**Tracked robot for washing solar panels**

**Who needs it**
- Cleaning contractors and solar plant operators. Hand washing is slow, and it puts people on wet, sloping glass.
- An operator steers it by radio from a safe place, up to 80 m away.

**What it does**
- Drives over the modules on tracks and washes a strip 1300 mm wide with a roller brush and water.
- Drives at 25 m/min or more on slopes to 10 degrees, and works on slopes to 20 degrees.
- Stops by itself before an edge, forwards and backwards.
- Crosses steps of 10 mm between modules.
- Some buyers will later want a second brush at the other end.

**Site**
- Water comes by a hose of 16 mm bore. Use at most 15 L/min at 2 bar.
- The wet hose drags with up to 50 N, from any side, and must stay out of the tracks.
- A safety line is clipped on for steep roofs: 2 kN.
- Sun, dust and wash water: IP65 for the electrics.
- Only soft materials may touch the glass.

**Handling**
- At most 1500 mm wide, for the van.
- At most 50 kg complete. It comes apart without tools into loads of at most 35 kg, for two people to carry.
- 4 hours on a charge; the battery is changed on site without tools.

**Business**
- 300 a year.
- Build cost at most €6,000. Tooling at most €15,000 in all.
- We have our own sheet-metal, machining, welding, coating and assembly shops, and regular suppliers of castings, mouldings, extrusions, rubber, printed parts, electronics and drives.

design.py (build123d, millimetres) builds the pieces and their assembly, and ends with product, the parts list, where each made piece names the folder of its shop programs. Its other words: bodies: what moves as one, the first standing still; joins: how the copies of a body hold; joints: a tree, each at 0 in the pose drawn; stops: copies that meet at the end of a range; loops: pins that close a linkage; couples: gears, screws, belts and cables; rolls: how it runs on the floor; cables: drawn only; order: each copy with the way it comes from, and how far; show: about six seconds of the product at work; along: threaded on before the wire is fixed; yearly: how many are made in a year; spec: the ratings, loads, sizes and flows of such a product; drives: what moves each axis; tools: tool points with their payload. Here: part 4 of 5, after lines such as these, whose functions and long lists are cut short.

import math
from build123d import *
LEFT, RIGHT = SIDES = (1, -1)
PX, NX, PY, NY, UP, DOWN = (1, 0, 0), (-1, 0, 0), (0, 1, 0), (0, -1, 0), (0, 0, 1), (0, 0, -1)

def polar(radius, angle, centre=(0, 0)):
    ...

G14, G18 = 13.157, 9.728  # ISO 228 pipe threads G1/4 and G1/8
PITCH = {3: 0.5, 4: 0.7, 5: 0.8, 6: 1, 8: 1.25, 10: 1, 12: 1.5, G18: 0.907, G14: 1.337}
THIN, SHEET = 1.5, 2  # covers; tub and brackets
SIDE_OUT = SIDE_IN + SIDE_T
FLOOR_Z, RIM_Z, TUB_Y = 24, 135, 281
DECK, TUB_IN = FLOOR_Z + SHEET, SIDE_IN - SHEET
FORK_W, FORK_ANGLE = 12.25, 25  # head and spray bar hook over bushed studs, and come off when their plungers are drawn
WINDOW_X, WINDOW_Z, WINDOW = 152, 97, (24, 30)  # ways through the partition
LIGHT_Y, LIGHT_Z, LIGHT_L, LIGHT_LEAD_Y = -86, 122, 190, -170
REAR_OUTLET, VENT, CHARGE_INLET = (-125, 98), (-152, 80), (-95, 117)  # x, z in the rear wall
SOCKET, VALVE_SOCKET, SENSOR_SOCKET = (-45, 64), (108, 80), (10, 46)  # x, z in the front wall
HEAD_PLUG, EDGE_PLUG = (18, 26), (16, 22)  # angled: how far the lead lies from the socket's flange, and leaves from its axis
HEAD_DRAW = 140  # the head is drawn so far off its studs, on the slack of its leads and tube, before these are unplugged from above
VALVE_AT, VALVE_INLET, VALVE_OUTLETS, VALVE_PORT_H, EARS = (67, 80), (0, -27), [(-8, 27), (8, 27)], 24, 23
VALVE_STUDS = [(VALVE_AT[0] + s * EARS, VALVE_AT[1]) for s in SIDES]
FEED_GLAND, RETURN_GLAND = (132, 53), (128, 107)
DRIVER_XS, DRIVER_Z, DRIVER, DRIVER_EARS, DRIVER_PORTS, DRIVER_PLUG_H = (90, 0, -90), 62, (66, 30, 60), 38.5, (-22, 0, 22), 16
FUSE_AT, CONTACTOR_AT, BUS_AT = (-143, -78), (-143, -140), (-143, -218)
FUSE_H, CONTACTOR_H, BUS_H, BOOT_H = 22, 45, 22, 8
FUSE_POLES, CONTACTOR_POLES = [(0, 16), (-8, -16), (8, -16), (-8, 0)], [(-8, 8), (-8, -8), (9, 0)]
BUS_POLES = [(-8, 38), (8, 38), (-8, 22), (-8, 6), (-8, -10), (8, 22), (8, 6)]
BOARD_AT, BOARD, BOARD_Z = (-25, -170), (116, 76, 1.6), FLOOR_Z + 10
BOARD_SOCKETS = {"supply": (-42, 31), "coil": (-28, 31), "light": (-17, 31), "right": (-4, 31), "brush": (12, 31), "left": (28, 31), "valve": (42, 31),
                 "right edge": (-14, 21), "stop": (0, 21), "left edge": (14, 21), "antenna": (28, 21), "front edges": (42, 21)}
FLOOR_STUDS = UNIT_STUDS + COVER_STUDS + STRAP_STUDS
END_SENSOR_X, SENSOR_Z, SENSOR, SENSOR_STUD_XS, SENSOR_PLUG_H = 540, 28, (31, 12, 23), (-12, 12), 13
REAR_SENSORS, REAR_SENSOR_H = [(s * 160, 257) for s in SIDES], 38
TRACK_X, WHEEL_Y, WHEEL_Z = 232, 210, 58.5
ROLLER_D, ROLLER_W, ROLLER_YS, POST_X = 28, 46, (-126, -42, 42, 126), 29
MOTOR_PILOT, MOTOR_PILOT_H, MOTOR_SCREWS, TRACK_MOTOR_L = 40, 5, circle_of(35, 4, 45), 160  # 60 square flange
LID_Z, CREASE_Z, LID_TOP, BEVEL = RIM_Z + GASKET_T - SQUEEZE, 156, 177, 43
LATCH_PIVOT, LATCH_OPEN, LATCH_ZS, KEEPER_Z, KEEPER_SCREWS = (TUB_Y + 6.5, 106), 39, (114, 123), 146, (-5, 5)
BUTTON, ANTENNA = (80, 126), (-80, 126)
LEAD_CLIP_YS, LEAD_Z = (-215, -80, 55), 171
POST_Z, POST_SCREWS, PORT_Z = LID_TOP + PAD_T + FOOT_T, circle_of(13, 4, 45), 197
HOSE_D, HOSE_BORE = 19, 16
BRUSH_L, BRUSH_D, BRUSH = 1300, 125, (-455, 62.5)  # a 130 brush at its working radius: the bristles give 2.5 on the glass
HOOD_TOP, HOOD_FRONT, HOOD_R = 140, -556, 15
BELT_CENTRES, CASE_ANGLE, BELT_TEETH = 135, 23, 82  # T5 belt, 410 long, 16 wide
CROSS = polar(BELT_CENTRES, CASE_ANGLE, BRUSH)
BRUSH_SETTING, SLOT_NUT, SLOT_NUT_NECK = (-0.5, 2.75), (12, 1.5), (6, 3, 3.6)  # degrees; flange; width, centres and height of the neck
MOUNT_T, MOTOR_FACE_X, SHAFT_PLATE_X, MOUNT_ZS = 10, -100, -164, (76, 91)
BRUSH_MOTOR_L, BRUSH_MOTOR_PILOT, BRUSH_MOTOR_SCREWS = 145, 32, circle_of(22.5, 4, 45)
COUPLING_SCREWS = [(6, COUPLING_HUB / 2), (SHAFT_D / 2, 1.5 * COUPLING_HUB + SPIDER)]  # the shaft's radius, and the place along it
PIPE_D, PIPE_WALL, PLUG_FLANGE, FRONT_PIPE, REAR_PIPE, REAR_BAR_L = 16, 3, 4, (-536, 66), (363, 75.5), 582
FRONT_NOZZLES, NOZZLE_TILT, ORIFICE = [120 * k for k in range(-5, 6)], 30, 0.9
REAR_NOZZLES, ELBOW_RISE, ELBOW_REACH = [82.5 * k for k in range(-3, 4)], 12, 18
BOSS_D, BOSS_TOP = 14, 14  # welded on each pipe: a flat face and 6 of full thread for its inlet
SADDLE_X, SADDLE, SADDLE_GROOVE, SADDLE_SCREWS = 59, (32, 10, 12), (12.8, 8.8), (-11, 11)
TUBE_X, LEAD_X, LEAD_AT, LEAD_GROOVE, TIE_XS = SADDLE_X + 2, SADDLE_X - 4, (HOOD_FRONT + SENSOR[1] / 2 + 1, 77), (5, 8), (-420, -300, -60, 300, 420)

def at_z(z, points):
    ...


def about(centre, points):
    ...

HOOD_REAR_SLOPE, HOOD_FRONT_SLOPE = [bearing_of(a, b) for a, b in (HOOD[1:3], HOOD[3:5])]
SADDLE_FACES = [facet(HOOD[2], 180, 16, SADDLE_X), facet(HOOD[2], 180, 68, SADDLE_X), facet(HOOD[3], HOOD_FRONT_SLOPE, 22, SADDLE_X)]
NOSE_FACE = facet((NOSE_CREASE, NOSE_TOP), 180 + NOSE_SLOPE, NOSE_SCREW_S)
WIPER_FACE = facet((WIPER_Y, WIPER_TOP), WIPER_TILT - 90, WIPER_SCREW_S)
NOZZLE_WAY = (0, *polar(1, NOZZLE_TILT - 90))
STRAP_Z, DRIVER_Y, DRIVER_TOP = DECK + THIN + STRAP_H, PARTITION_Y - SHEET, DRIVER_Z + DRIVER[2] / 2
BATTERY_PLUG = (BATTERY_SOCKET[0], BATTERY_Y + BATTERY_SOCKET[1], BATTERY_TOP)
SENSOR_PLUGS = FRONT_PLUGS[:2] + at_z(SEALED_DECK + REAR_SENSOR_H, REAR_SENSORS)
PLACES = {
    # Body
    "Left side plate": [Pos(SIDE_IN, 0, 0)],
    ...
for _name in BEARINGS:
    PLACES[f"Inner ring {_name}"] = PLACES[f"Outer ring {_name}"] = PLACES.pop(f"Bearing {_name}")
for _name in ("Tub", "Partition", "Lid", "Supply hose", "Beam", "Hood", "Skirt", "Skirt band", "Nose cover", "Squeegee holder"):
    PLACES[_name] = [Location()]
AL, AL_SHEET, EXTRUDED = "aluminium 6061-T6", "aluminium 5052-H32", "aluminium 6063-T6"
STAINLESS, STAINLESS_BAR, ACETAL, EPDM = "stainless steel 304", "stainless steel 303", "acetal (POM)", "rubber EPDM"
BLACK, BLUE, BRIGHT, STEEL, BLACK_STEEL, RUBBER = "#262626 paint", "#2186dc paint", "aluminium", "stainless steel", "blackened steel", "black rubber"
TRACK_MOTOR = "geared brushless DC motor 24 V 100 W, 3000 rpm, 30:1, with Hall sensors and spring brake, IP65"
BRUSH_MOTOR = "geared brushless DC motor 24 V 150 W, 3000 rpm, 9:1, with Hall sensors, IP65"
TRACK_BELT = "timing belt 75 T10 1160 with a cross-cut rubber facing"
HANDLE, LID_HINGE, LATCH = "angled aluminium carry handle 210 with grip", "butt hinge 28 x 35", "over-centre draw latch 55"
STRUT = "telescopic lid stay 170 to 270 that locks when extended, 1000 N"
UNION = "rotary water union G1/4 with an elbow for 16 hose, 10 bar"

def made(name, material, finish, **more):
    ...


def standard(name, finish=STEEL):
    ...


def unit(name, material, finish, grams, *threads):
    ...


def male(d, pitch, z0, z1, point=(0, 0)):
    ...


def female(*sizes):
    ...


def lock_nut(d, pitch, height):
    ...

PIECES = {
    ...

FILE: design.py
    "Partition screw": standard("ISO10642 M5x16", BLACK_STEEL),
    "Wall nut": standard("CLINCH M3"),
    "Partition nut": standard("CLINCH M4"),
    "Window guard": unit("grommet strip for 2 sheet, 142 long", EPDM, RUBBER, 1.3),
    "Lid gasket": made("Lid gasket", "foam", RUBBER),
    "Light strip": unit("LED status strip 24 V 2 W, IP67, self-adhesive", "PC", "white plastic", 8),
    "Tube gland": unit("cable gland M14x1 for an 8 tube, IP68", "brass", "nickel", 16, male(14, 1, 0, -8)),
    "Gland nut": lock_nut(14, 1, 4),
    "Feed gland": unit("cable gland M16x1 for a 10 tube, IP68", "brass", "nickel", 22, male(16, 1, 0, -8)),
    "Vent": unit("membrane vent M8x1, IP67", "PA6", "black plastic", 2, male(8, 1, 0, -8)),
    "Vent nut": lock_nut(8, 1, 3),
    "Head socket": unit("sealed panel socket, 3 x 15 A + 5 signal poles, keyed, IP67", "PA6", "black plastic", 22, male(16, 1, 0, -18), male(16, 1, 3, 11)),
    "Socket nut": lock_nut(16, 1, 4),
    "Head plug": unit("sealed angled cable plug with screw collar, 3 x 15 A + 5 signal poles, keyed, IP67", "PA6", "black plastic", 20, female(16, 1, 0, 8)),
    "Signal socket": unit("sealed panel socket M12, 4 poles, 4 A, coded, IP67", "PA6", "black plastic", 10, male(12, 1, 0, -14), male(12, 1, 3, 11)),
    "Signal plug": unit("moulded cable plug M12, 4 poles, 4 A, coded, IP67", "PA6", "black plastic", 10, female(12, 1, 0, 8)),
    "Edge socket": unit("sealed panel socket M12, 8 poles, 2 A, coded, IP67", "PA6", "black plastic", 10, male(12, 1, 0, -14), male(12, 1, 3, 11)),
    "Edge plug": unit("moulded angled cable plug M12 with screw collar, 8 poles, 2 A, coded, IP67", "PA6", "black plastic", 12, female(12, 1, 0, 8)),
    "Charge socket": unit("panel charge socket M12, 2 poles, 12 A, with screw cap, IP67", "PA6", "black plastic", 12, male(12, 1, 0, -14)),
    "Signal nut": lock_nut(12, 1, 4),
    "Floor seal": unit("flat sealing washer 12 x 18 x 1.5", EPDM, RUBBER, 0.3),
    "Drain valve": unit("one-way enclosure drain M12x1 with a duckbill, IP66", "PA6", "black plastic", 2, male(12, 1, 0, -8)),
    "Drain nut": lock_nut(12, 1, 4),
    "Rear edge sensor": unit("ultrasonic proximity sensor M12, 10 to 30 V, NPN, 15 to 120 mm, IP67", "stainless steel", STEEL, 25, male(12, 1, 0, -8), male(8, 1, REAR_SENSOR_H, REAR_SENSOR_H + 6)),
    "Sensor nut": lock_nut(12, 1, 4),
    "Sensor plug": unit("moulded cable plug M8, 3 poles, keyed, IP67", "PA6", "black plastic", 4, female(8, 1, 0, 6)),
    "Pivot stud": made("Pivot stud", STAINLESS_BAR, STEEL),
    "Arm bush": unit("polymer plain bush 10 x 12 x 10", "acetal (POM)", "grey plastic", 1),
    "Stud washer": unit("washer ISO 7093 M6", "stainless steel", STEEL, 3),
    "Stud screw": standard("ISO7380 M6x35"),
    "Stud nut": unit("flanged nylon-insert lock nut DIN 6926 M6", "stainless steel", STEEL, 4, female(6, 1, 0, 9)),
    "Blanking screw": standard("ISO7380 M6x8"),
    "Line eye": made("Line eye", AL, BLACK),
    "Eye screw": standard("ISO7380 M6x20"),
    "Stop screw": standard("ISO4026 M4x12", BLACK_STEEL),
    "Stop nut": standard("ISO4035 M4", BLACK_STEEL),
    # Electrics and valve
    "Battery tray": made("Battery tray", AL_SHEET, BRIGHT),
    "Battery": unit("LiFePO4 battery pack 25.6 V 30 Ah with BMS protection and thermistor, and a folding handle, IP65", "ABS", "dark grey plastic", 5600),
    "Battery post": made("Battery post", AL, BRIGHT),
    "Battery strap": made("Battery strap", AL_SHEET, BRIGHT),
    "Battery pad": made("Battery pad", "foam", RUBBER),
    "Strap screw": unit("knurled thumb screw DIN 464 M4 x 10", "stainless steel", STEEL, 8, male(4, 0.7, 0, -10)),
    "Battery plug": unit("keyed battery plug, 2 poles, 50 A, IP67", "PA6", "yellow plastic", 25),
    "Motor driver": unit("potted BLDC motor driver 24 V 15 A, 30 A peak, with Hall inputs, brake output, and isolated speed, tacho and fault signals", "aluminium", "black anodised aluminium", 210),
    "Driver screw": standard("ISO4762 M4x8"),
    "Driver plug": unit("push-pull cable plug, coded for supply, signals or motor, 20 A, IP67", "PA6", "black plastic", 6),
    "Main fuse": unit("sealed fuse holder with a 40 A MIDI fuse, and 3 A and 15 A branch fuses", "PA6", "black plastic", 50),
    "Contactor": unit("sealed DC contactor 50 A, coil 24 V 3 W", "PA6", "black plastic", 130),
    "Distribution block": unit("sealed two-pole distribution terminal block 60 A with three 15 A blade fuses, IP67", "PA6", "grey plastic", 110),
    "Water valve": unit("solenoid water valve 24 V 5 W, 8 bore, with push-in inlet and two outlets, IP67", "brass", "black plastic", 240),
    "Unit nut": standard("ISO10511 M4"),
    "Board standoff": unit("blind self-clinching standoff M3 x 10", "stainless steel", STEEL, 1, female(3, 0.5, BOARD_Z - FLOOR_Z, BOARD_Z - FLOOR_Z - 6)),
    "Controller board": made("Controller board", "FR4", "green"),
    "Board screw": standard("ISO4762 M3x6"),
    "Board cover": made("Board cover", AL_SHEET, BRIGHT),
    # Tracks
    "Track motor": unit(TRACK_MOTOR, "aluminium", "dark grey paint", 1650, *[female(5, 0.8, 0, -12, p) for p in MOTOR_SCREWS]),
    "Track motor shaft": unit(TRACK_MOTOR, "steel", "steel", 55),
    "Track motor screw": standard("ISO10642 M5x20"),
    "Inner housing": made("Inner housing", AL, BRIGHT),
    "Housing screw": standard("ISO4762 M4x12"),
    "Inner ring 6804": standard("BEARING 6804 2RS"),
    "Outer ring 6804": standard("BEARING 6804 2RS"),
    "Inner ring 6002": standard("BEARING 6002 2RS"),
    "Outer ring 6002": standard("BEARING 6002 2RS"),
    "Inner ring 688": standard("BEARING 688 2RS"),
    "Outer ring 688": standard("BEARING 688 2RS"),
    "Inner ring 6902": standard("BEARING 6902 2RS"),
    "Outer ring 6902": standard("BEARING 6902 2RS"),
    "Inner ring 6802": standard("BEARING 6802 2RS"),
    "Outer ring 6802": standard("BEARING 6802 2RS"),
    "Shaft seal": unit("shaft seal 22 x 32 x 7", "rubber NBR", RUBBER, 4),
    "Drive shaft": made("Drive shaft", STAINLESS_BAR, STEEL),
    "Wheel key": unit("key DIN 6885 A 5 x 5 x 22", "stainless steel", STEEL, 4),
    "Drive wheel": made("Drive wheel", EXTRUDED, BRIGHT),
    "Idler wheel": made("Idler wheel", EXTRUDED, BRIGHT),
    "Flange ring": made("Flange ring", AL_SHEET, BRIGHT),
    "Ring screw": standard("ISO10642 M3x10"),
    "Spacer": made("Spacer", AL, BRIGHT),
    "Shaft washer": unit("washer ISO 7093 M6", "stainless steel", STEEL, 3),
    "Shaft screw": standard("ISO7380 M6x12"),
    "Outer housing": made("Outer housing", AL, BRIGHT),
    "Bearing spring": {**unit("wave washer 27 x 31 x 0.5 for a 6002 bearing, 80 N at 1 high", "stainless steel", STEEL, 1), "flexible": True},
    "Idler axle": made("Idler axle", STAINLESS_BAR, STEEL),
    "Idler sleeve": made("Idler sleeve", AL, BRIGHT),
    "Tension cam": made("Tension cam", STAINLESS, STEEL),
    "Cam stop": unit("key DIN 6885 A 5 x 5 x 22", "stainless steel", STEEL, 4),
    "Bridge": made("Bridge", EXTRUDED, BLUE),
    "Bridge dowel": standard("ISO2338 4x12"),
    "Bridge screw": standard("ISO4762 M5x12"),
    "Roller bar": made("Roller bar", AL, "grey anodised aluminium"),
    "Roller post": made("Roller post", AL, BRIGHT),
    "Post screw": standard("ISO7380 M5x16"),
    "Long post screw": standard("ISO7380 M5x20"),
    "Roller": made("Roller", ACETAL, "white plastic"),
    "Roller axle": made("Roller axle", STAINLESS_BAR, STEEL),
    "Track belt": unit(TRACK_BELT, "TPU", "#e6e6e2 plastic", 640),
    "Track facing": unit(TRACK_BELT, "rubber NR", "#2a2a2c rubber", 240),
    "Left outer plate": made("Left outer plate", AL, BLUE),
    "Right outer plate": made("Right outer plate", AL, BLUE),
    "Plate screw": standard("ISO7380 M5x12"),
    "Hub cap": made("Hub cap", AL, BRIGHT),
    "Idler cap": made("Idler cap", AL, BRIGHT),
    "Cap screw": standard("ISO4762 M4x16", BLACK_STEEL),
    "Hub screw": standard("ISO7380 M6x16", BLACK_STEEL),
    "Handle": unit(HANDLE, "aluminium", BRIGHT, 70),
    "Handle grip": unit(HANDLE, "rubber EPDM", "#3a3a3a rubber", 28),
    "Handle screw": standard("ISO7380 M5x16"),
    # Lid, swivel and boom
    "Lid": made("Lid", AL_SHEET, BLUE),
    "Lid nut": standard("CLINCH M3"),
    "Fixed hinge leaf": unit(LID_HINGE, "stainless steel", STEEL, 10),
    "Moving hinge leaf": unit(LID_HINGE, "stainless steel", BLACK_STEEL, 8),
    "Hinge screw": standard("ISO7380 M3x6", BLACK_STEEL),
    "Latch base": unit(LATCH, "stainless steel", STEEL, 14, *[{**female(3, 0.5, 0, 0), "from": [0, -6.5, z - LATCH_PIVOT[1]], "to": [0, -1.5, z - LATCH_PIVOT[1]]} for z in LATCH_ZS]),
    "Latch lever": unit(LATCH, "stainless steel", STEEL, 25),
    "Latch keeper": unit("keeper for a draw latch", "stainless steel", STEEL, 6),
    "Screw seal": unit("bonded seal M3, 3.1 x 6.4 x 1, with an EPDM lip", "stainless steel", STEEL, 0.2),
    "Latch screw": standard("ISO7380 M3x8"),
    "Stop button": unit("latching power and stop button 19 mm, 24 V 5 A, IP67", "stainless steel", STEEL, 30, male(19, 1, 0, -14)),
    "Button nut": lock_nut(19, 1, 3),
    "Antenna": unit("puck antenna 868 MHz with U.FL lead, IP67", "ABS", "#d8d8d4 plastic", 14, male(12, 1, 0, -14)),
    "Antenna nut": lock_nut(12, 1, 4),
    "Cowl": made("Cowl", "PA12", BLUE),
    "Cowl screw": standard("TAPPING 2.9x9.5"),
    "Grommet": unit("grommet 13 for a 10 tube", EPDM, "white plastic", 1),
    "Lead clip": unit("self-adhesive cable clip for 2.5 to 5", "PA6", "white plastic", 1),
    "Strut lug": made("Strut lug", AL, BLUE),
    "Strut tube": unit(STRUT, "stainless steel", STEEL, 45),
    "Strut rod": unit(STRUT, "stainless steel", STEEL, 45),
    "Strut pin": made("Strut pin", "brass C360", "brass"),
    "Strut pin screw": standard("ISO10642 M5x16", BLACK_STEEL),
    "Strut bush": made("Strut bush", "brass C360", "brass"),
    "Strut bush screw": standard("ISO7380 M5x20"),
    "Swivel bearer": made("Swivel bearer", AL_SHEET, BRIGHT),
    "Foot pad": made("Foot pad", ACETAL, "black plastic"),
    "Swivel foot": made("Swivel foot", STAINLESS, STEEL),
    "Foot screw": standard("ISO4762 M5x12"),
    "Swivel post": made("Swivel post", STAINLESS_BAR, STEEL),
    "Swivel screw": standard("ISO10642 M4x10"),
    "Port seal": unit("sealing ring G1/4, 13.2 x 17 x 1.5", "PA6", "white plastic", 0.2),
    "Outlet fitting": unit("long push-in fitting G1/4 for 10 tube", "brass", "nickel", 32, male(G14, PITCH[G14], 0, -9)),
    "Swivel bush": made("Swivel bush", ACETAL, "black plastic"),
    "Boom hub": made("Boom hub", AL, BRIGHT),
    "Boom": made("Boom", EXTRUDED, BRIGHT),
    "Wave washer": {**unit("wave washer 24 x 36 x 0.5, 250 N at 1 high", "stainless steel", STEEL, 2), "flexible": True},
    "Swivel cap": made("Swivel cap", STAINLESS, STEEL),
    "Union seal": {"bought": "ORING 13x2.5", "finish": RUBBER, "material": EPDM},
    "Union body": unit(UNION, "brass", "brass", 60, male(G14, PITCH[G14], 0, -10)),
    "Union elbow": unit(UNION, "brass", "nickel", 65),
    "Supply hose": {**unit("water hose 16 x 19, 8 bar", "soft PVC", "#cdd6b4 plastic", 95), "tube": HOSE_D, "flexible": True},
    "Hose clamp": {**unit("one-ear hose clamp 19", "stainless steel", STEEL, 3.5), "flexible": True},
    "Boom strap": {**unit("steel strap 25 x 0.5 with a flat lock", "stainless steel", STEEL, 7.5), "flexible": True},
    # Head
    "Beam": made("Beam", AL, BLACK),
    "Head arm": made("Head arm", AL, BLACK),
    "Arm screw": standard("ISO4762 M6x20"),
    "Head plunger": unit("spring indexing plunger M12x1.5, pin 8, with pull ring and rest position", "stainless steel", BLACK_STEEL, 55, male(12, 1.5, 0, -9.5)),
    "Corner block": made("Corner block", AL, BLACK),
    "Corner screw": standard("ISO7380 M4x20"),
    "Left end plate": made("Left end plate", AL_SHEET, BLACK),
    "Right end plate": made("Right end plate", AL_SHEET, BLACK),
    "End screw": standard("ISO10642 M4x10"),
    "Tab screw": standard("ISO10642 M4x10", BLACK_STEEL),
    "Hood": made("Hood", AL_SHEET, BLACK),
    "Hood screw": standard("ISO7380 M4x10", BLACK_STEEL),
    "Hood nut": standard("CLINCH M4"),
    "Skirt": made("Skirt", AL_SHEET, BLACK),
    "Skirt band": made("Skirt band", AL_SHEET, BLACK),
    "Skirt screw": standard("ISO7380 M4x8", BLACK_STEEL),
    "Skirt end screw": standard("ISO7380 M4x8", BLACK_STEEL),
    "Skirt stud": standard("STUD M3x20", BLACK_STEEL),
    "Edge sensor": unit("miniature ultrasonic proximity sensor, 10 to 30 V, NPN, 20 to 150 mm, 10 ms, IP67", "PBT", "black plastic", 12,
                        male(8, 1, SENSOR[2], SENSOR[2] + 6, (0, SENSOR[1] / 2 + 1))),
    "Skirt nut": standard("ISO10511 M3"),
    "Cable tie": {**unit("cable tie 3.5 wide, UV-proof", "PA6", "black plastic", 0.4), "flexible": True},
    "Tee plug": unit("moulded T cable plug M8 with screw collar, 3 poles, keyed, IP67", "PA6", "black plastic", 6, female(8, 1, 0, 6)),
    "Hood guard": unit("grommet strip for 1.5 sheet, 76 long", EPDM, RUBBER, 0.5),
    "Saddle": made("Saddle", AL, BRIGHT),
    "Saddle screw": standard("ISO7380 M4x10"),
    "Pipe clip": made("Pipe clip", ACETAL, "black plastic"),
    "Clip screw": standard("ISO7380 M4x10"),
    "Nozzle pipe": made("Nozzle pipe", AL, BRIGHT),
    "Pipe plug": made("Pipe plug", AL, BRIGHT),
    "Pipe screw": standard("ISO7380 M5x12"),
    "Nozzle": unit("flat fan nozzle M6, 110 degrees, 0.9 orifice, 0.7 L/min at 2 bar", "stainless steel", STEEL, 6, male(6, 1, 0, -4)),
    "Inlet boss": made("Inlet boss", AL, BRIGHT),
    "Inlet fitting": unit("push-in fitting G1/8 with O-ring, for 8 tube", "PA6", "black plastic", 4, male(G18, PITCH[G18], 0, -5)),
    "Motor plate": made("Motor plate", AL, BLACK),
    "Shaft plate": made("Shaft plate", AL, BLACK),
    "Mount screw": standard("ISO4762 M5x20"),
    "Brush motor": unit(BRUSH_MOTOR, "aluminium", "dark grey paint", 1400, *[female(5, 0.8, 0, -10, p) for p in BRUSH_MOTOR_SCREWS]),
    "Brush motor shaft": unit(BRUSH_MOTOR, "steel", "steel", 60),
    "Brush motor screw": standard("ISO4762 M5x16"),
    "Coupling": unit("jaw coupling 30 x 35, 12 N m, bores 12 and 15 with keyways", "aluminium", BRIGHT, 50,
                     *[{**female(4, 0.7, 0, 0), "from": [-15, 0, z], "to": [-r, 0, z]} for r, z in COUPLING_SCREWS]),
    "Coupling screw": standard("ISO4026 M4x6"),
    "Cross shaft": made("Cross shaft", STAINLESS_BAR, STEEL),

    "Short key": unit("key DIN 6885 A 5 x 5 x 12", "stainless steel", STEEL, 2),
    "Shaft collar": made("Shaft collar", AL, BRIGHT),
    "Collar screw": standard("ISO4026 M4x5"),
    "Shaft housing": made("Shaft housing", AL, BRIGHT),
    "Shaft housing screw": standard("ISO4762 M3x10"),
    "Back plate": made("Back plate", AL, BRIGHT),
    "Slot nut": unit("slot nut M4 with a 6 neck", "stainless steel", STEEL, 2.5, female(4, 0.7, SLOT_NUT_NECK[2], -SLOT_NUT[1])),
    "Disc screw": standard("ISO10642 M4x10", BLUE),
    "Side screw": standard("ISO10642 M4x10"),
    "Pulley": unit("timing pulley 26 T5 for a 16 belt, bore 15 with keyway", "aluminium", BRIGHT, 57),
    "Large washer": unit("washer ISO 7093 M6", "stainless steel", STEEL, 3),
    "Pulley screw": standard("ISO7380 M6x12"),
    "Brush belt": unit("timing belt 16 T5 410", "TPU", RUBBER, 15),
    "Idler spacer": made("Idler spacer", AL, BRIGHT),
    "Tension wheel": made("Tension wheel", ACETAL, "white plastic"),
    "Eccentric stud": made("Eccentric stud", STAINLESS_BAR, STEEL),
    "Eccentric screw": standard("ISO7380 M4x25"),
    "Case post": unit("hexagon standoff M3 x 25, male and female", "stainless steel", STEEL, 5, male(3, 0.5, 0, -5), female(3, 0.5, 25, 15)),
    "Belt case": made("Belt case", AL, BLUE),
    "Case screw": standard("ISO10642 M3x10", BLACK_STEEL),
    "Bearing plate": made("Bearing plate", AL, BLUE),
    "Stay block": made("Stay block", AL, BRIGHT),
    "Stay screw": standard("ISO7380 M3x12"),
    "Stay set screw": standard("ISO4026 M4x25"),
    "Brush core": made("Brush core", EXTRUDED, BRIGHT),
    "Bristle sleeve": unit("roller brush sleeve 130 x 1300, bore 40, slotted at one end, 0.2 nylon bristles", "nylon bristles", "white plastic", 1250),
    "Idle stub": made("Idle stub", AL, BRIGHT),
    "Drive stub": made("Drive stub", AL, BRIGHT),
    "Cross bolt": standard("ISO4762 M6x55"),
    "Cross bolt nut": standard("ISO7040 M6"),
    "Brush washer": unit("washer 8.4 x 20 x 2", "stainless steel", STEEL, 4),
    "Brush bolt": standard("ISO4017 M8x12"),
    "Nose bracket": made("Nose bracket", AL_SHEET, BRIGHT),
    "Bracket nut": standard("CLINCH M4"),
    "Bracket screw": standard("ISO7380 M4x10"),
    "Nose cover": made("Nose cover", AL_SHEET, BLACK),
    "Nose screw": standard("ISO7380 M4x8"),
    "Hanger": made("Hanger", AL, "grey anodised aluminium"),
    "Hanger screw": standard("ISO4762 M5x20"),
    "Squeegee holder": made("Squeegee holder", AL_SHEET, BRIGHT),
    "Holder screw": standard("ISO7380 M4x8"),
    "Holder nut": standard("CLINCH M4"),
    "Squeegee blade": made("Squeegee blade", EPDM, RUBBER),
    "Clamp strip": made("Clamp strip", EXTRUDED, BRIGHT),
    "Strip screw": standard("ISO7380 M4x10"),
    # Rear spray bar
    "Spray bar": made("Spray bar", AL, "#303030 anodised aluminium"),
    "Bar bracket": made("Bar bracket", AL, BLACK),
    "Bar set screw": standard("ISO4026 M5x8"),
    "Bar elbow": unit("push-in elbow G1/8 with O-ring, for 8 tube", "PA6", "white plastic", 7, male(G18, PITCH[G18], 0, -5)),
    "Bar plunger": unit("spring indexing plunger M10x1, pin 6, with pull ring and rest position", "stainless steel", STEEL, 22, male(10, 1, 0, -9.5)),
}


# ================================================================ Bodies, joins and order of assembly
def every(*names):
    return [f"{name}-{k + 1}" for name in names for k in range(len(PLACES[name]))]


def nth(k, *names):
    return [f"{name}-{k + 1}" for name in names]


def share(name, k, parts=2):
    """The kth of so many equal shares of a piece's copies."""
    count = len(PLACES[name]) // parts
    return every(name)[k * count:(k + 1) * count]


def bearing(name, k):
    return nth(k, f"Inner ring {name}", f"Outer ring {name}")


def rings(k):
    """Both flange rings of wheel k, with their screws."""
    return [c for j in (k, k + 4) for c in nth(j, "Flange ring") + share("Ring screw", j, 8)]


def joined(copies, host, how):
    return [[copy, host, how] for copy in copies]


def put(way, travel, *lists):
    return {"put": [c for names in lists for c in ([names] if isinstance(names, str) else names)], "from": list(way), "travel": travel}


def built(name, first, steps, way=None, travel=0, path=None):
    """A group that is put together aside, and then fitted in one move or along a path."""
    return [{"group": name, "steps": [{"put": [first]}, *steps]}, {"put": ["@" + name], "path": path} if path else put(way, travel, "@" + name)]


SIDE_NAMES = ("left", "right")
ROLLERS = [f"{side} roller {j + 1}" for side in SIDE_NAMES for j in range(len(ROLLER_YS))]
KEY_WAY = (0, *polar(1, CASE_ANGLE + 90))
FRONT_JETS, REAR_JETS = every("Nozzle")[:len(FRONT_NOZZLES)], every("Nozzle")[len(FRONT_NOZZLES):]
SIDE_PLATES, OUTER_PLATES = every("Left side plate", "Right side plate"), every("Left outer plate", "Right outer plate")

BODIES = {
    "chassis": ["Tub-1"],
    "head": every("Beam", "Head arm", "Arm screw", "Head plunger", "Corner block", "Corner screw", "Left end plate", "Right end plate", "End screw", "Tab screw", "Hood", "Hood screw",
                  "Hood nut", "Skirt", "Skirt screw", "Skirt end screw", "Saddle", "Saddle screw", "Pipe clip", "Clip screw", "Nozzle pipe", "Pipe screw", "Inlet fitting", "Motor plate",
                  "Shaft plate", "Mount screw", "Brush motor", "Brush motor screw", "Outer ring 6902", "Shaft housing", "Shaft housing screw", "Back plate", "Side screw", "Brush belt",
                  "Idler spacer", "Inner ring 6802", "Eccentric stud", "Eccentric screw", "Case post", "Belt case", "Case screw", "Bearing plate", "Disc screw", "Slot nut", "Stay block",
                  "Stay screw", "Stay set screw", "Nose bracket", "Bracket screw", "Nose cover", "Nose screw", "Hanger", "Hanger screw", "Squeegee holder", "Holder screw", "Squeegee blade",
                  "Clamp strip", "Strip screw", "Bracket nut", "Holder nut", "Hood guard", "Skirt stud", "Edge sensor", "Skirt nut", "Cable tie", "Tee plug", "Skirt band")
    + share("Pipe plug", 0) + share("Inlet boss", 0) + share("Sensor plug", 0) + every("Blanking screw")[:2] + FRONT_JETS + every("Outer ring 6002")[6:],
    "cross shaft": every("Cross shaft", "Brush motor shaft", "Coupling", "Inner ring 6902", "Shaft collar", "Collar screw", "Coupling screw")
    + ["Short key-1", "Short key-2", "Spacer-3", "Pulley-1", "Large washer-1", "Pulley screw-1"],
    "brush": every("Brush core", "Bristle sleeve", "Idle stub", "Drive stub", "Cross bolt", "Cross bolt nut", "Brush washer", "Brush bolt")
    + every("Inner ring 6002")[6:] + ["Short key-3", "Pulley-2", "Large washer-2", "Pulley screw-2"],
    "tension wheel": every("Tension wheel", "Outer ring 6802"),
    "lid": every("Lid", "Lid nut", "Moving hinge leaf", "Latch keeper", "Stop button", "Button nut", "Antenna", "Antenna nut", "Cowl", "Cowl screw", "Grommet", "Swivel bearer", "Foot pad",
                 "Lead clip", "Strut lug", "Strut bush", "Strut bush screw", "Wave washer", "Port seal", "Union seal",
                 "Swivel foot", "Foot screw", "Swivel post", "Swivel screw", "Outlet fitting", "Swivel cap", "Union body") + share("Hinge screw", 1) + share("Latch screw", 1),
    "strut": every("Strut tube"),
    "strut rod": every("Strut rod"),
    "boom": every("Boom", "Boom hub", "Swivel bush", "Union elbow", "Supply hose", "Hose clamp", "Boom strap"),
    **{name: nth(k, "Roller") + share("Outer ring 688", k, 8) for k, name in enumerate(ROLLERS)},
}
for k, side in enumerate(SIDE_NAMES):
    BODIES[f"{side} drive"] = nth(k, "Drive wheel", "Drive shaft", "Track motor shaft", "Wheel key", "Spacer", "Shaft washer", "Shaft screw", "Inner ring 6804") + nth(3 * k, "Inner ring 6002") + rings(2 * k)
    BODIES[f"{side} idler"] = nth(k, "Idler wheel") + nth(3 * k + 1, "Outer ring 6002") + nth(3 * k + 2, "Outer ring 6002") + rings(2 * k + 1)
    BODIES[f"{side} latch"] = nth(k, "Latch lever")

JOINS = [
    *joined(every("Tub side"), "Tub-1", "weld"),  # TIG, all round and watertight
    *joined(every("Tub stud", "Board standoff", "Wall nut"), "Tub-1", "press"),
    *joined(every("Partition nut", "Flange nut"), "Partition-1", "press"),
    *joined(every("Lid nut"), "Lid-1", "press"),
    *joined(every("Hood nut"), "Hood-1", "press"),
    *joined(every("Skirt stud"), "Skirt-1", "press"),
    *joined(every("Holder nut"), "Squeegee holder-1", "press"),
    *[join for k in (0, 1) for join in [
        *joined(share("Bracket nut", k), f"Nose bracket-{k + 1}", "press"),
        *joined(share("Tub nut", k), f"Tub side-{k + 1}", "press"),
        *joined([SIDE_PLATES[k], f"Track motor-{k + 1}"], f"Tub side-{k + 1}", "glue"),  # bedded in sealant, like the screws that pass these faces
        *joined(share("Tub dowel", k) + nth(k, "Pivot stud") + nth(k + 2, "Pivot stud"), SIDE_PLATES[k], "press"),
        *joined(share("Bridge dowel", k, 4) + share("Bridge dowel", k + 2, 4), f"Bridge-{k + 1}", "press"),
        *joined(nth(k, "Inner ring 6804") + nth(3 * k, "Inner ring 6002"), f"Drive shaft-{k + 1}", "press"),
        [f"Shaft screw-{k + 1}", f"Drive shaft-{k + 1}", "glue"],  # thread-locking compound
        [f"Shaft seal-{k + 1}", f"Inner housing-{k + 1}", "press"],
        [f"Cam stop-{k + 1}", SIDE_PLATES[k], "glue"],  # retaining compound
        [f"Cam stop-{k + 3}", OUTER_PLATES[k], "glue"]]],
    *[join for k in range(3) for join in joined(share("Driver plug", k, 3), f"Motor driver-{k + 1}", "press")],  # plugged in, and held by their own latches
    *joined(every("Battery pad"), "Battery strap-1", "glue"),
    *joined(every("Lead clip", "Swivel bearer"), "Lid-1", "glue"),
    ["Cowl-1", "Lid-1", "glue"],  # bedded in sealant
    *joined(every("Latch base"), "Tub-1", "glue"),  # bedded in sealant
    *[[screw, clinched, "glue"] for screw, clinched in zip(every("Hinge screw") + share("Latch screw", 1), every("Wall nut", "Lid nut"))],  # thread sealant
    *joined(every("Foot screw"), "Swivel foot-1", "glue"),  # thread sealant, under their heads too
    *joined(every("Outlet fitting", "Union body"), "Swivel post-1", "glue"),  # thread sealant locks them
    ["Strut lug-1", "Lid-1", "weld"],
    ["Inlet boss-1", "Nozzle pipe-1", "weld"],
    ["Inlet boss-2", "Spray bar-1", "weld"],
    *joined(FRONT_JETS, "Nozzle pipe-1", "glue"),  # thread sealant
    *joined(REAR_JETS, "Spray bar-1", "glue"),
    *joined(every("Cable tie"), "Nozzle pipe-1", "tie"),
    *joined(every("Swivel bush"), "Boom hub-1", "press"),
    *joined(share("Pipe plug", 0), "Nozzle pipe-1", "glue"),  # epoxy
    *joined(share("Pipe plug", 1), "Spray bar-1", "glue"),
    *joined(every("Idle stub", "Drive stub"), "Brush core-1", "glue"),
    *[[ring, f"Roller-{k // 2 + 1}", "press"] for k, ring in enumerate(every("Outer ring 688"))],
    *joined(every("Outer ring 6802"), "Tension wheel-1", "press"),
    *[[f"Outer ring 6002-{3 * k + j}", f"Idler wheel-{k + 1}", "press"] for k in (0, 1) for j in (2, 3)],
    ["Outer ring 6002-7", "Bearing plate-1", "press"],
    ["Outer ring 6002-8", "Back plate-1", "press"],
    *joined(every("Inner ring 6902"), "Cross shaft-1", "press"),
    ["Pulley screw-1", "Cross shaft-1", "glue"],  # thread-locking compound; the other screws into metal get it too, but for those that set or release something
    ["Pulley screw-2", "Drive stub-1", "glue"],
    ["Brush bolt-1", "Idle stub-1", "glue"],
    *joined(["Eye screw-1", "Stud screw-4"], "Line eye-1", "glue"),
    ["Lid gasket-1", "Tub-1", "glue"],
    ["Light strip-1", "Left side plate-1", "glue"],
    ["Battery plug-1", "Battery-1", "press"],  # plugged in, and held by its own latch
    ["Grommet-1", "Cowl-1", "glue"],
    ["Boom-1", "Boom hub-1", "weld"],  # a 3 mm TIG fillet all round: both sides, top and bottom
    ["Supply hose-1", "Union elbow-1", "press"],  # stretched over the barbs of its tail
    ["Hose clamp-1", "Supply hose-1", "crimp"],
    ["Boom strap-1", "Boom-1", "tie"],
]


def roller_steps(k):
    return built(ROLLERS[k], f"Roller-{k + 1}", [
        put(NX, 20, bearing("688", 2 * k)), put(PX, 80, nth(k, "Roller axle")), put(PX, 30, bearing("688", 2 * k + 1)),
        put(PX, 20, nth(2 * k, "Roller post")), put(NX, 20, nth(2 * k + 1, "Roller post"))], DOWN, 30)


def side_steps(k):
    """One side plate, screwed to the tub from outside."""
    out = (SIDES[k], 0, 0)
    return [*built(f"{SIDE_NAMES[k]} side", SIDE_PLATES[k], [put(out, 20, share("Tub dowel", k), nth(k, "Cam stop", "Pivot stud"), nth(k + 2, "Pivot stud"))], out, 30),
            put(out, 25, share("Tub screw", k), share("Partition screw", k)), put(UP, 20, nth(k, "Stop screw")), put(UP, 10, nth(k, "Stop nut"))]


def stud_steps(j):
    """The bush on stud j, and the screw that keeps it there; the last goes into the line eye."""
    out, inside = (SIDES[j % 2], 0, 0), (-SIDES[j % 2], 0, 0)
    return [put(out, 15, nth(j, "Arm bush")), put(out, 5, nth(j, "Stud washer")), put(out, 55, nth(j, "Stud screw")), *[put(inside, 20, copy) for copy in every("Stud nut")[j:j + 1]]]


def track_steps(k):
    """One track, built outward from its side plate."""
    side, out, inside = SIDE_NAMES[k], (SIDES[k], 0, 0), (-SIDES[k], 0, 0)
    return [
        {"put": nth(k, "Track motor", "Track motor shaft"), "path": [[-27.5 * SIDES[k], 0, 0], [0, 0, 130]]}, put(out, 25, share("Track motor screw", k)),
        *built(f"{side} wheel unit", f"Drive shaft-{k + 1}", [  # on the press: the shaft's hollow end stands on the anvil for the outer bearing
            put(inside, 20, bearing("6804", k)), put(inside, 30, nth(k, "Inner housing")), put(out, 80, nth(k, "Shaft seal")), put((0, SIDES[k], 0), 10, nth(k, "Wheel key")),
            *built(f"{side} drive wheel", f"Drive wheel-{k + 1}", [put(inside, 10, nth(2 * k, "Flange ring")), put(inside, 20, share("Ring screw", 2 * k, 8))], out, 90),
            put(out, 40, nth(k, "Spacer")), put(out, 40, bearing("6002", 3 * k)), put(out, 15, nth(k, "Shaft washer")), put(out, 25, nth(k, "Shaft screw"))], out, 40),
        put(out, 100, share("Housing screw", k)),
        *built(f"{side} bogie", f"Roller bar-{k + 1}", [
            *[step for j in range(4) for step in roller_steps(4 * k + j)], put(UP, 25, share("Post screw", k)),
            *built(f"{side} bridge", f"Bridge-{k + 1}", [put(inside, 15, share("Bridge dowel", k, 4)), put(out, 15, share("Bridge dowel", k + 2, 4))], UP, 40),
            put(UP, 30, share("Long post screw", k))], out, 120),
        put(out, 110, share("Bridge screw", k)),
        *built(f"{side} idler wheel", f"Idler wheel-{k + 1}", [
            put(inside, 50, bearing("6002", 3 * k + 1)), put(out, 100, nth(k, "Idler axle")), put(out, 50, bearing("6002", 3 * k + 2)),
            put(inside, 40, nth(k, "Idler sleeve")), put(out, 40, nth(k + 2, "Idler sleeve")), put(inside, 15, nth(2 * k + 1, "Flange ring")),
            put(inside, 20, share("Ring screw", 2 * k + 1, 8)), put(inside, 15, nth(k, "Tension cam")), put(out, 15, nth(k + 2, "Tension cam"))], out, 120),
        put(out, 100, nth(k, "Track belt", "Track facing")),
        put(out, 20, share("Flange ring", k + 2, 4)), put(out, 20, share("Ring screw", k + 2, 4)),
        *built(f"{side} outer housing", f"Outer housing-{k + 1}", [put(inside, 15, nth(k, "Bearing spring"))], out, 40),
        *built(f"{side} outer plate", OUTER_PLATES[k], [put(inside, 10, nth(k + 2, "Cam stop"))], out, 20), put(out, 20, share("Plate screw", k)),
        put(out, 15, nth(k, "Hub cap", "Idler cap")), put(out, 25, share("Cap screw", k)), put(out, 30, share("Hub screw", k)),
        put(out, 20, nth(k, "Handle", "Handle grip")), put(out, 25, share("Handle screw", k))]


def both(travel, name, way=1, first=0, parts=2):
    """The left share of a piece's copies and then the right, each from its own side (way -1: from the middle)."""
    return [put((way * s, 0, 0), travel, share(name, first + k, parts)) for k, s in enumerate(SIDES)]


BODY_STEPS = [
    {"put": ["Tub-1"]}, put(DOWN, 15, every("Tub stud")[:len(FLOOR_STUDS)], every("Board standoff")), put(PY, 15, every("Tub stud")[len(FLOOR_STUDS):], every("Wall nut")),
    *[step for k, s in enumerate(SIDES) for step in built(f"{SIDE_NAMES[k]} tub side", f"Tub side-{k + 1}", [put((-s, 0, 0), 10, share("Tub nut", k))], (s, 0, 0), 20)],
    put(PY, 20, every("Latch base", "Latch lever")), put(NY, 30, every("Screw seal")), put(NY, 30, share("Latch screw", 0)),
    put(NY, 30, "Tube gland-1", every("Feed gland", "Head socket", "Signal socket", "Edge socket")), put(PY, 30, "Gland nut-1", every("Socket nut"), every("Signal nut")[:2]),
    put(PY, 30, "Tube gland-2", "Vent-1", "Charge socket-1"), put(NY, 30, "Gland nut-2", "Vent nut-1", "Signal nut-3"),
    *built("partition", "Partition-1", [
        put(PY, 10, every("Partition nut")), *both(10, "Flange nut", -1), {"put": every("Window guard"), "in_place": "wound"},
        put(NY, 20, every("Motor driver")), put(NY, 15, every("Driver screw"))], UP, 120),
    *side_steps(0), *side_steps(1), put(PX, 15, "Blanking screw-3"), put(PX, 20, "Line eye-1"), put(NX, 25, "Eye screw-1"), *[step for j in range(4) for step in stud_steps(j)],
    *track_steps(0), *track_steps(1), put(PX, 10, "Light strip-1"),
    put(UP, 130, every("Floor seal")), put(UP, 130, every("Rear edge sensor", "Drain valve")), put(DOWN, 15, every("Sensor nut", "Drain nut")),
    put(UP, 20, share("Sensor plug", 1), every("Driver plug")),
    put(UP, 120, every("Main fuse", "Contactor", "Distribution block", "Controller board")), put(UP, 15, every("Board screw")), put(UP, 120, "Board cover-1"),
    put(UP, 15, every("Unit nut")[:-len(VALVE_STUDS)]), put(NY, 30, "Water valve-1"), put(NY, 15, every("Unit nut")[-len(VALVE_STUDS):]),
    put(UP, 120, "Battery tray-1"), put(UP, 120, every("Battery post")), put(UP, 120, "Battery-1"),
    *built("strap", "Battery strap-1", [put(DOWN, 10, every("Battery pad"))], UP, 20), put(UP, 15, every("Strap screw")), put(UP, 20, "Battery plug-1"),
    put(UP, 10, "Lid gasket-1"),
]
HEAD_STEPS = built("head", "Beam-1", [
    *built("brush motor", "Motor plate-1", [
        put(PX, 40, every("Brush motor", "Brush motor shaft")), put(NX, 25, every("Brush motor screw")), put(NX, 30, "Coupling-1")], PY, 40),
    put(NY, 30, share("Mount screw", 0)),
    *built("cross shaft", "Cross shaft-1", [
        put(PX, 80, "Shaft collar-1"), put(NX, 60, "Shaft collar-2"), put(KEY_WAY, 12, every("Collar screw")),
        put(PX, 40, bearing("6902", 0)), put(NX, 40, bearing("6902", 1)), put(PX, 60, "Shaft plate-1"), put(KEY_WAY, 10, "Short key-1")], NX, 540),
    put(NY, 30, share("Mount screw", 1)), put((0, *polar(-1, CASE_ANGLE + 90)), 15, every("Coupling screw")),
    *[step for k, s in enumerate(SIDES) for step in built(f"{SIDE_NAMES[k]} arm", f"Head arm-{k + 1}", [put((s, 0, 0), 20, nth(k, "Blanking screw"))], (0, 1, -0.2), 90)],
    put(NY, 30, every("Arm screw")), put(NY, 20, every("Corner block")), put(PY, 30, every("Corner screw")),
    *built("hood", "Hood-1", [
        *[put((-s, 0, 0), 10, every("Hood nut")[2 * k:2 * k + 2]) for k, s in enumerate(SIDES)], put(PY, 10, every("Hood nut")[4:]),
        {"put": ["Hood guard-1"], "in_place": "wound"},
        *[step for k, face in enumerate(SADDLE_FACES) for step in (put(-face.z_dir, 20, nth(k, "Saddle")), put(face.z_dir, 15, share("Saddle screw", k, 3)))],
        *built("nozzle pipe", "Nozzle pipe-1", [
            put(UP, 15, "Inlet boss-1"), *both(500, "Pipe clip"), *both(25, "Pipe plug", parts=4),
            put(NOZZLE_WAY, 15, FRONT_JETS), put(UP, 15, "Inlet fitting-1"), {"put": every("Cable tie"), "in_place": "tied"}], DOWN, 100),
        put(NY, 15, every("Clip screw"))], UP, 120),
    put(UP, 15, every("Hood screw")),
    *built("left end", "Left end plate-1", [
        put(PX, 15, "Bearing plate-1"), put(NX, 10, share("Slot nut", 0)), put(PX, 15, every("Disc screw")), put(PX, 20, bearing("6002", 6)),
        put(PX, 15, "Stay block-1"), put(PX, 20, every("Stay screw")), put(UP, 40, "Stay set screw-1")], PX, 30),
    put(PX, 15, share("End screw", 0), share("Tab screw", 0)),
    *built("brush", "Brush core-1", [
        put(PX, BRUSH_L + 10, "Bristle sleeve-1"), put(PX, 60, "Idle stub-1"), put(NX, 60, "Drive stub-1"),
        put((0, *polar(1, CASE_ANGLE)), 110, every("Cross bolt")), put((0, *polar(-1, CASE_ANGLE)), 60, every("Cross bolt nut"))], path=[[-14, 0, 0], [0, 0, -160]]),
    put(PX, 10, "Brush washer-1"), put(PX, 20, "Brush bolt-1"),
    *built("right end", "Right end plate-1", [
        put(NX, 15, "Back plate-1"), put(PX, 10, share("Slot nut", 1)), put(NX, 15, every("Side screw")), put(NX, 20, bearing("6002", 7)),
        put(PX, 20, "Shaft housing-1"), put(PX, 20, every("Shaft housing screw"))], NX, 50),
    put(NX, 15, share("End screw", 1), share("Tab screw", 1)), put(NX, 30, "Spacer-3"), put(KEY_WAY, 10, "Short key-2", "Short key-3"),
    put(NX, 30, every("Pulley")), put(NX, 15, every("Large washer")), put(NX, 25, every("Pulley screw")),
    {"put": ["Brush belt-1"], "in_place": "wound"},  # an endless belt: it goes on together with its two pulleys
    *built("tension wheel", "Tension wheel-1", [
        put(NX, 20, bearing("6802", 0)), put(NX, 20, bearing("6802", 1)), put(NX, 25, "Eccentric stud-1"), put(PX, 10, "Idler spacer-1")], NX, 30), put(NX, 35, "Eccentric screw-1"),
    put(NX, 35, every("Case post")), put(NX, 40, "Belt case-1"), put(NX, 15, every("Case screw")),
    *built("skirt", "Skirt-1", [
        put(NY, 25, every("Skirt stud")), put(PY, 25, every("Edge sensor")), put(PY, 12, every("Skirt nut")), put(UP, 15, share("Sensor plug", 0), every("Tee plug"))], path=[[0, 0, -30], [0, -60, 0]]),
    put(NY, 60, "Skirt band-1"), put(NY, 15, every("Skirt screw")), *both(15, "Skirt end screw"), *both(20, "Pipe screw"),
    *built("squeegee", "Squeegee holder-1", [
        put(-WIPER_FACE.z_dir, 6, every("Holder nut")), put(UP, 10, every("Hanger")), put(DOWN, 15, every("Holder screw")), put(PY, 15, "Squeegee blade-1"), put(PY, 15, "Clamp strip-1"),
        put(WIPER_FACE.z_dir, 15, every("Strip screw"))], path=[[0, 6, 0], [0, 0, -50]]),
    put(PY, 40, every("Hanger screw")),
    *[step for k in (0, 1) for step in built(f"{SIDE_NAMES[k]} nose bracket", f"Nose bracket-{k + 1}", [put(-NOSE_FACE.z_dir, 10, share("Bracket nut", k))], UP, 80)],
    put(PY, 15, every("Bracket screw")), put(UP, 50, "Nose cover-1"), put(NOSE_FACE.z_dir, 15, every("Nose screw")),
], (0, *polar(-1, -FORK_ANGLE)), HEAD_DRAW)
BAR_STEPS = built("spray bar", "Spray bar-1", [
    put(UP, 15, "Inlet boss-2"), *both(120, "Bar bracket"), put(DOWN, 15, every("Bar set screw")), *both(25, "Pipe plug", first=2, parts=4),
    put(DOWN, 15, REAR_JETS), put(UP, 15, "Bar elbow-1")], (0, *polar(1, FORK_ANGLE)), 80)
LID_STEPS = built("lid", "Lid-1", [
    {"put": ["Strut lug-1"], "path": [[50, 0, 0], [0, 0, -30]]},
    put(PY, 10, share("Lid nut", 0)), put(NY, 10, share("Lid nut", 1)), put(PY, 10, every("Latch keeper")), put(PY, 15, share("Latch screw", 1)),
    put(UP, 40, "Stop button-1", "Antenna-1"), put(DOWN, 40, "Button nut-1", "Antenna nut-1"),
    put(UP, 10, "Cowl-1"), put(DOWN, 15, every("Cowl screw")), put(PY, 10, "Grommet-1"), put(UP, 10, "Foot pad-1"),
    *built("swivel post", "Swivel post-1", [put(DOWN, 10, "Swivel foot-1"), put(DOWN, 15, every("Swivel screw")), put(NY, 10, "Port seal-1"), put(NY, 20, "Outlet fitting-1")], UP, 20),
    put(DOWN, 50, "Swivel bearer-1"), put(DOWN, 20, every("Foot screw")), put(DOWN, 50, every("Lead clip")),
    put(DOWN, 30, "Strut tube-1", "Strut rod-1"), put(PX, 20, "Strut bush-1", "Strut pin-1"), put(PX, 25, "Strut bush screw-1"),
    *built("boom", "Boom hub-1", [put(PY, 20, "Boom-1"), put(DOWN, 20, "Swivel bush-1"), put(UP, 20, "Swivel bush-2")], UP, 50),
    put(UP, 10, "Wave washer-1"), put(UP, 10, "Swivel cap-1"), put(UP, 10, "Union seal-1"), put(UP, 20, "Union body-1", "Union elbow-1"),
    {"put": ["Supply hose-1"], "in_place": "threaded"}, {"put": ["Hose clamp-1"], "in_place": "wound"},  # slid along the hose and pinched
    {"put": ["Boom strap-1"], "in_place": "wound"},  # it lies loose in its slits while the hose is threaded, and is then drawn tight
], path=[[0, -7, 0], [0, 0, 60]])
ORDER = [
    *BODY_STEPS, put(NY, 20, "Signal plug-1"), *LID_STEPS,
    put(NY, 20, every("Fixed hinge leaf", "Moving hinge leaf")), put(NY, 12, every("Hinge screw")), put(NX, 20, "Strut pin screw-1"),
    put(NY, 20, "Head plug-1", "Edge plug-1"),  # with the head standing just ahead of its studs, on the slack of its leads
    *HEAD_STEPS, *both(25, "Head plunger"), *BAR_STEPS, *both(35, "Bar plunger"),
]


# ================================================================ Cables and tubes
def lead(d, finish, *route):
    """Through corners, which are rounded to three diameters; a name in the route says which body the next corners are on."""
    body, points = "chassis", []
    for item in route:
        if isinstance(item, str):
            body = item
        else:
            points.append((body, Vector(*item)))
    legs = [b - a for (_, a), (_, b) in zip(points, points[1:])]
    backs = [0, *[max(3.2 * d * math.tan(math.radians(a.get_angle(b) / 2)), 2) for a, b in zip(legs, legs[1:])], 0]
    room = [min(1, 0.99 * leg.length / (a + b)) for leg, a, b in zip(legs, backs, backs[1:])]
    through = [(*points[0], legs[0])]
    for k, (a, b) in enumerate(zip(legs, legs[1:])):
        (body, corner), back = points[k + 1], backs[k + 1] * min(room[k:k + 2])
        through += [(body, corner - a.normalized() * back, a), (body, corner + b.normalized() * back, b)]
    through.append((*points[-1], legs[-1]))
    return {"d": d, "finish": finish, "through": [[body, [round(v, 2) for v in p], [round(v, 4) for v in way.normalized()]] for body, p, way in through]}


def poles(centre, points, height):
    return at_z(DECK + height + BOOT_H, about(centre, points))


def over(point, z):
    return [(point[0], point[1], z), point]


def arch(a, b, z):
    return over(a, z)[::-1] + over(b, z)


def from_board(socket, y, z=None, dx=0):
    """From that socket, out under the cover to y, and there up to height z."""
    (x, row), = about(BOARD_AT, [BOARD_SOCKETS[socket]])
    level = 57 if BOARD_SOCKETS[socket][1] == BOARD_SOCKETS["supply"][1] else 68
    return [(x + dx, row, BOARD_Z + BOARD[2] + 1), (x + dx, row, level), (x + dx, y, level)] + ([(x + dx, y, z)] if z else [])


def through_wall(point, *ys):
    return [(point[0], y, point[1]) for y in ys]


def under_hood(x, rise, y):
    """In by the hood's slot and through its saddles, so far above the middle of their grooves, to y on the front slope."""
    z, slope = HOOD_TOP - THIN - SADDLE_GROOVE[1] / 2 + rise, math.tan(math.radians(HOOD_FRONT_SLOPE))
    return [(x, -400 + rise / 2, 110 + rise), (x, -416 + rise / 2, z), (x, -500 - rise / 3, z), (x, y, z + (y + 500 + rise / 3) * slope)]


def under_lid(point, below, z):
    """From near the hinge through the lid's clips, and up into a part that reaches so far below the lid."""
    x = point[0]
    return [(x, -258, 155), (x, -238, LEAD_Z), (x, 75, LEAD_Z), (x, 98, z), *over((*point, LID_TOP - below), z)]


FUSE, CONTACTOR, BUS = poles(FUSE_AT, FUSE_POLES, FUSE_H), poles(CONTACTOR_AT, CONTACTOR_POLES, CONTACTOR_H), poles(BUS_AT, BUS_POLES, BUS_H)
POWER, SIGNAL, PHASES = [[(x + dx, DRIVER_Y - DRIVER[1] / 2, DRIVER_TOP + DRIVER_PLUG_H) for x in DRIVER_XS] for dx in DRIVER_PORTS]
SENSOR_TOPS, PLUG_X, PLUG_Y = [(x, y, z + SENSOR_PLUG_H) for x, y, z in SENSOR_PLUGS], BATTERY_PLUG[0], BATTERY_PLUG[1] - 16
WATER_IN, TO_HEAD, TO_BAR = about(VALVE_AT, [VALVE_INLET, *VALVE_OUTLETS])
PORTS_Y, PLUGS_Y, WALL_IN = -TUB_Y - VALVE_PORT_H, -TUB_Y - 30, TUB_Y - 14
HEAD_LEAD_Y, EDGE_LEAD_Y = -TUB_Y - 3 - HEAD_PLUG[0], -TUB_Y - 3 - EDGE_PLUG[0]
ELBOW_END = (0, REAR_PIPE[0] - ELBOW_REACH, REAR_PIPE[1] + BOSS_TOP + ELBOW_RISE)
RED, CORD, TUBE = "red rubber", "black rubber", "#d9dbd6 plastic"

# Rail 1, 25.6 V 40 A: battery, plug, main fuse, contactor, distribution block; on 6 mm2. Three 15 A fuses in the block guard the drivers' 2.5 mm2 pairs.
#   Each driver reaches its motor by one cable: three phases (track 6 A, 15 peak; brush 8 A, 16 peak, for seconds), the Hall sensors and, on the tracks, the brake coil.
#   The charge socket reaches the battery, ahead of the contactor, through the holder's 15 A fuse: 10 A on 1.5 mm2, three hours.
# Rail 2, 25.6 V 2 A: from the holder's 3 A fuse through the board's own fuse and the stop button. It feeds the contactor coil, the valve, the light
#   (each on a transistor) and six edge sensors (on optocouplers). The stop button, loss of radio, an edge or a driver's fault drops the contactor; the brakes then close.
# Rail 3, 3.3 V 1 A: the board's converter, for processor, radio and tilt sensor. Each driver has a six-core lead, isolated from its power side:
#   speed, direction and enable go out, tacho and fault come back, and the sixth is their ground.
# The head's sensors hang on two four-core leads, one a side, from one plug. These and the motor's lead lie in hairpins under the motor,
#   and the head's tube in one coil beside the valve: each is long enough for the head to be drawn off and set down, which lays the bay open from above.
CABLES = [
    lead(5, RED, (PLUG_X - 6, PLUG_Y, 140), (PLUG_X - 6, -22, 140), *over(FUSE[0], 140)),
    lead(5, CORD, (PLUG_X + 6, PLUG_Y, 140), (PLUG_X + 6, -120, 140), *over(BUS[1], 140)),
    lead(5, RED, *arch(FUSE[1], CONTACTOR[0], 97)),
    lead(5, RED, *arch(CONTACTOR[1], BUS[0], 97)),
    *[lead(6, CORD, *arch(BUS[4 - k], POWER[k], 142 - 7 * k)) for k in range(3)],
    *[lead(6, CORD, *over(PHASES[k], 132)[::-1], (PHASES[k][0], -80, 130), (s * 158, -80, 112), (s * 158, WHEEL_Y, 116), *over((s * (TUB_IN - 120), WHEEL_Y, WHEEL_Z + 37), 116))
      for k, s in ((0, LEFT), (2, RIGHT))],
    lead(6, CORD, *over(PHASES[1], 128)[::-1], (SOCKET[0], -150, 116), (SOCKET[0], -238, 112), *through_wall(SOCKET, -238, 18 - TUB_Y)),
    lead(6, CORD, (SOCKET[0] - HEAD_PLUG[1], HEAD_LEAD_Y, SOCKET[1]), (-140, HEAD_LEAD_Y, SOCKET[1]), (-140, HEAD_LEAD_Y - 40, SOCKET[1]),
         "head", *over((MOTOR_FACE_X + 128, CROSS[0], CROSS[1] - 34), 60)),
    *[lead(3, finish, (CHARGE_INLET[0] + dx, WALL_IN, CHARGE_INLET[1]), (CHARGE_INLET[0] + dx, 240, CHARGE_INLET[1]), (dx - WINDOW_X, 190, 104), (dx - WINDOW_X, -45, 104), *end)
      for finish, dx, end in ((RED, -2, over(FUSE[3], 104)), (CORD, 2, [(BUS_AT[0], -194, 104), *over(BUS[6], 104)]))],
    lead(2.5, RED, *from_board("supply", -112, 88, -2), *over(FUSE[2], 88)),
    lead(2.5, CORD, *from_board("supply", -112, 94, 2), *over(BUS[5], 94)),
    lead(4, CORD, *from_board("coil", -104, 100), *over(CONTACTOR[2], 100)),
    lead(3, CORD, *from_board("light", -108, 108), (140, LIGHT_LEAD_Y, LIGHT_Z), (SIDE_OUT, LIGHT_LEAD_Y, LIGHT_Z)),
    *[lead(4, CORD, *from_board(socket, -70, 122), *over(SIGNAL[k], 122)) for k, socket in enumerate(("left", "brush", "right"))],
    lead(4, CORD, *from_board("valve", -106), (VALVE_SOCKET[0], -106, 57), *through_wall(VALVE_SOCKET, -200, -WALL_IN)),
    lead(4, CORD, *through_wall(VALVE_SOCKET, PLUGS_Y, -326), (VALVE_AT[0] + 15, -326, VALVE_AT[1])),
    lead(4, CORD, *from_board("front edges", -222), *through_wall(SENSOR_SOCKET, -252, -WALL_IN)),
    *[lead(4, CORD, *[(x, y, SENSOR_SOCKET[1] + rise) for x, y in ((SENSOR_SOCKET[0] - EDGE_PLUG[1], EDGE_LEAD_Y), (-85, EDGE_LEAD_Y), (-85, EDGE_LEAD_Y - 28))],
           "head", (15, -336, 48 + rise), (LEAD_X, rise - 355, 54 + rise), (LEAD_X, rise - 355, 110 + rise), *under_hood(LEAD_X, rise, front),
           (LEAD_X, front, LEAD_AT[1]), (LEAD_X + s * 60, *LEAD_AT), (s * END_SENSOR_X, *LEAD_AT), SENSOR_TOPS[k])
      for k, s, rise, front in ((0, LEFT, 2, LEAD_AT[0]), (1, RIGHT, -2, LEAD_AT[0] + 4))],
    *[lead(4, CORD, *from_board(f"{SIDE_NAMES[k]} edge", y, 95), (s * 161, y, 95), *over(SENSOR_TOPS[2 + k], 95)) for k, s, y in ((0, LEFT, -90), (1, RIGHT, -53))],
    lead(4, CORD, *from_board("stop", -97, 102), (100, -200, 112), (100, -250, 118), "lid", *under_lid(BUTTON, 27, 137)),
    lead(2.5, CORD, *from_board("antenna", -114, 88), (-100, -200, 108), (-100, -255, 124), "lid", *under_lid(ANTENNA, 14, 150)),
    # Water: from the swivel through the cowl and the body to the valve, and on to the spray bar and the nozzle pipe. No joint lies inside the body
    lead(10, TUBE, "lid", (0, -52, PORT_Z), (0, -110, PORT_Z), (0, -145, LID_TOP + 10), (0, -179, LID_TOP + 10), (0, -235, 131),
         "chassis", (66, -235, 80), (66, -165, 60), *through_wall(FEED_GLAND, -165, -338), *through_wall(WATER_IN, -338, PORTS_Y)),
    lead(8, "#9a9c94 plastic", *through_wall(TO_BAR, PORTS_Y, -332), *through_wall(RETURN_GLAND, -332, -230), (WINDOW_X, -150, 102), (WINDOW_X, 246, 100),
         *through_wall(REAR_OUTLET, 246, 319), (0, 319, ELBOW_END[2]), ELBOW_END),
    lead(8, TUBE, *through_wall(TO_HEAD, PORTS_Y, -346), (158, -346, 122), (158, -353, 62), "head", (TUBE_X, -354, 57), (TUBE_X, -354, 110),
         *under_hood(TUBE_X, 0, FRONT_PIPE[0]), (TUBE_X, FRONT_PIPE[0], FRONT_PIPE[1] + BOSS_TOP + 13)),
]
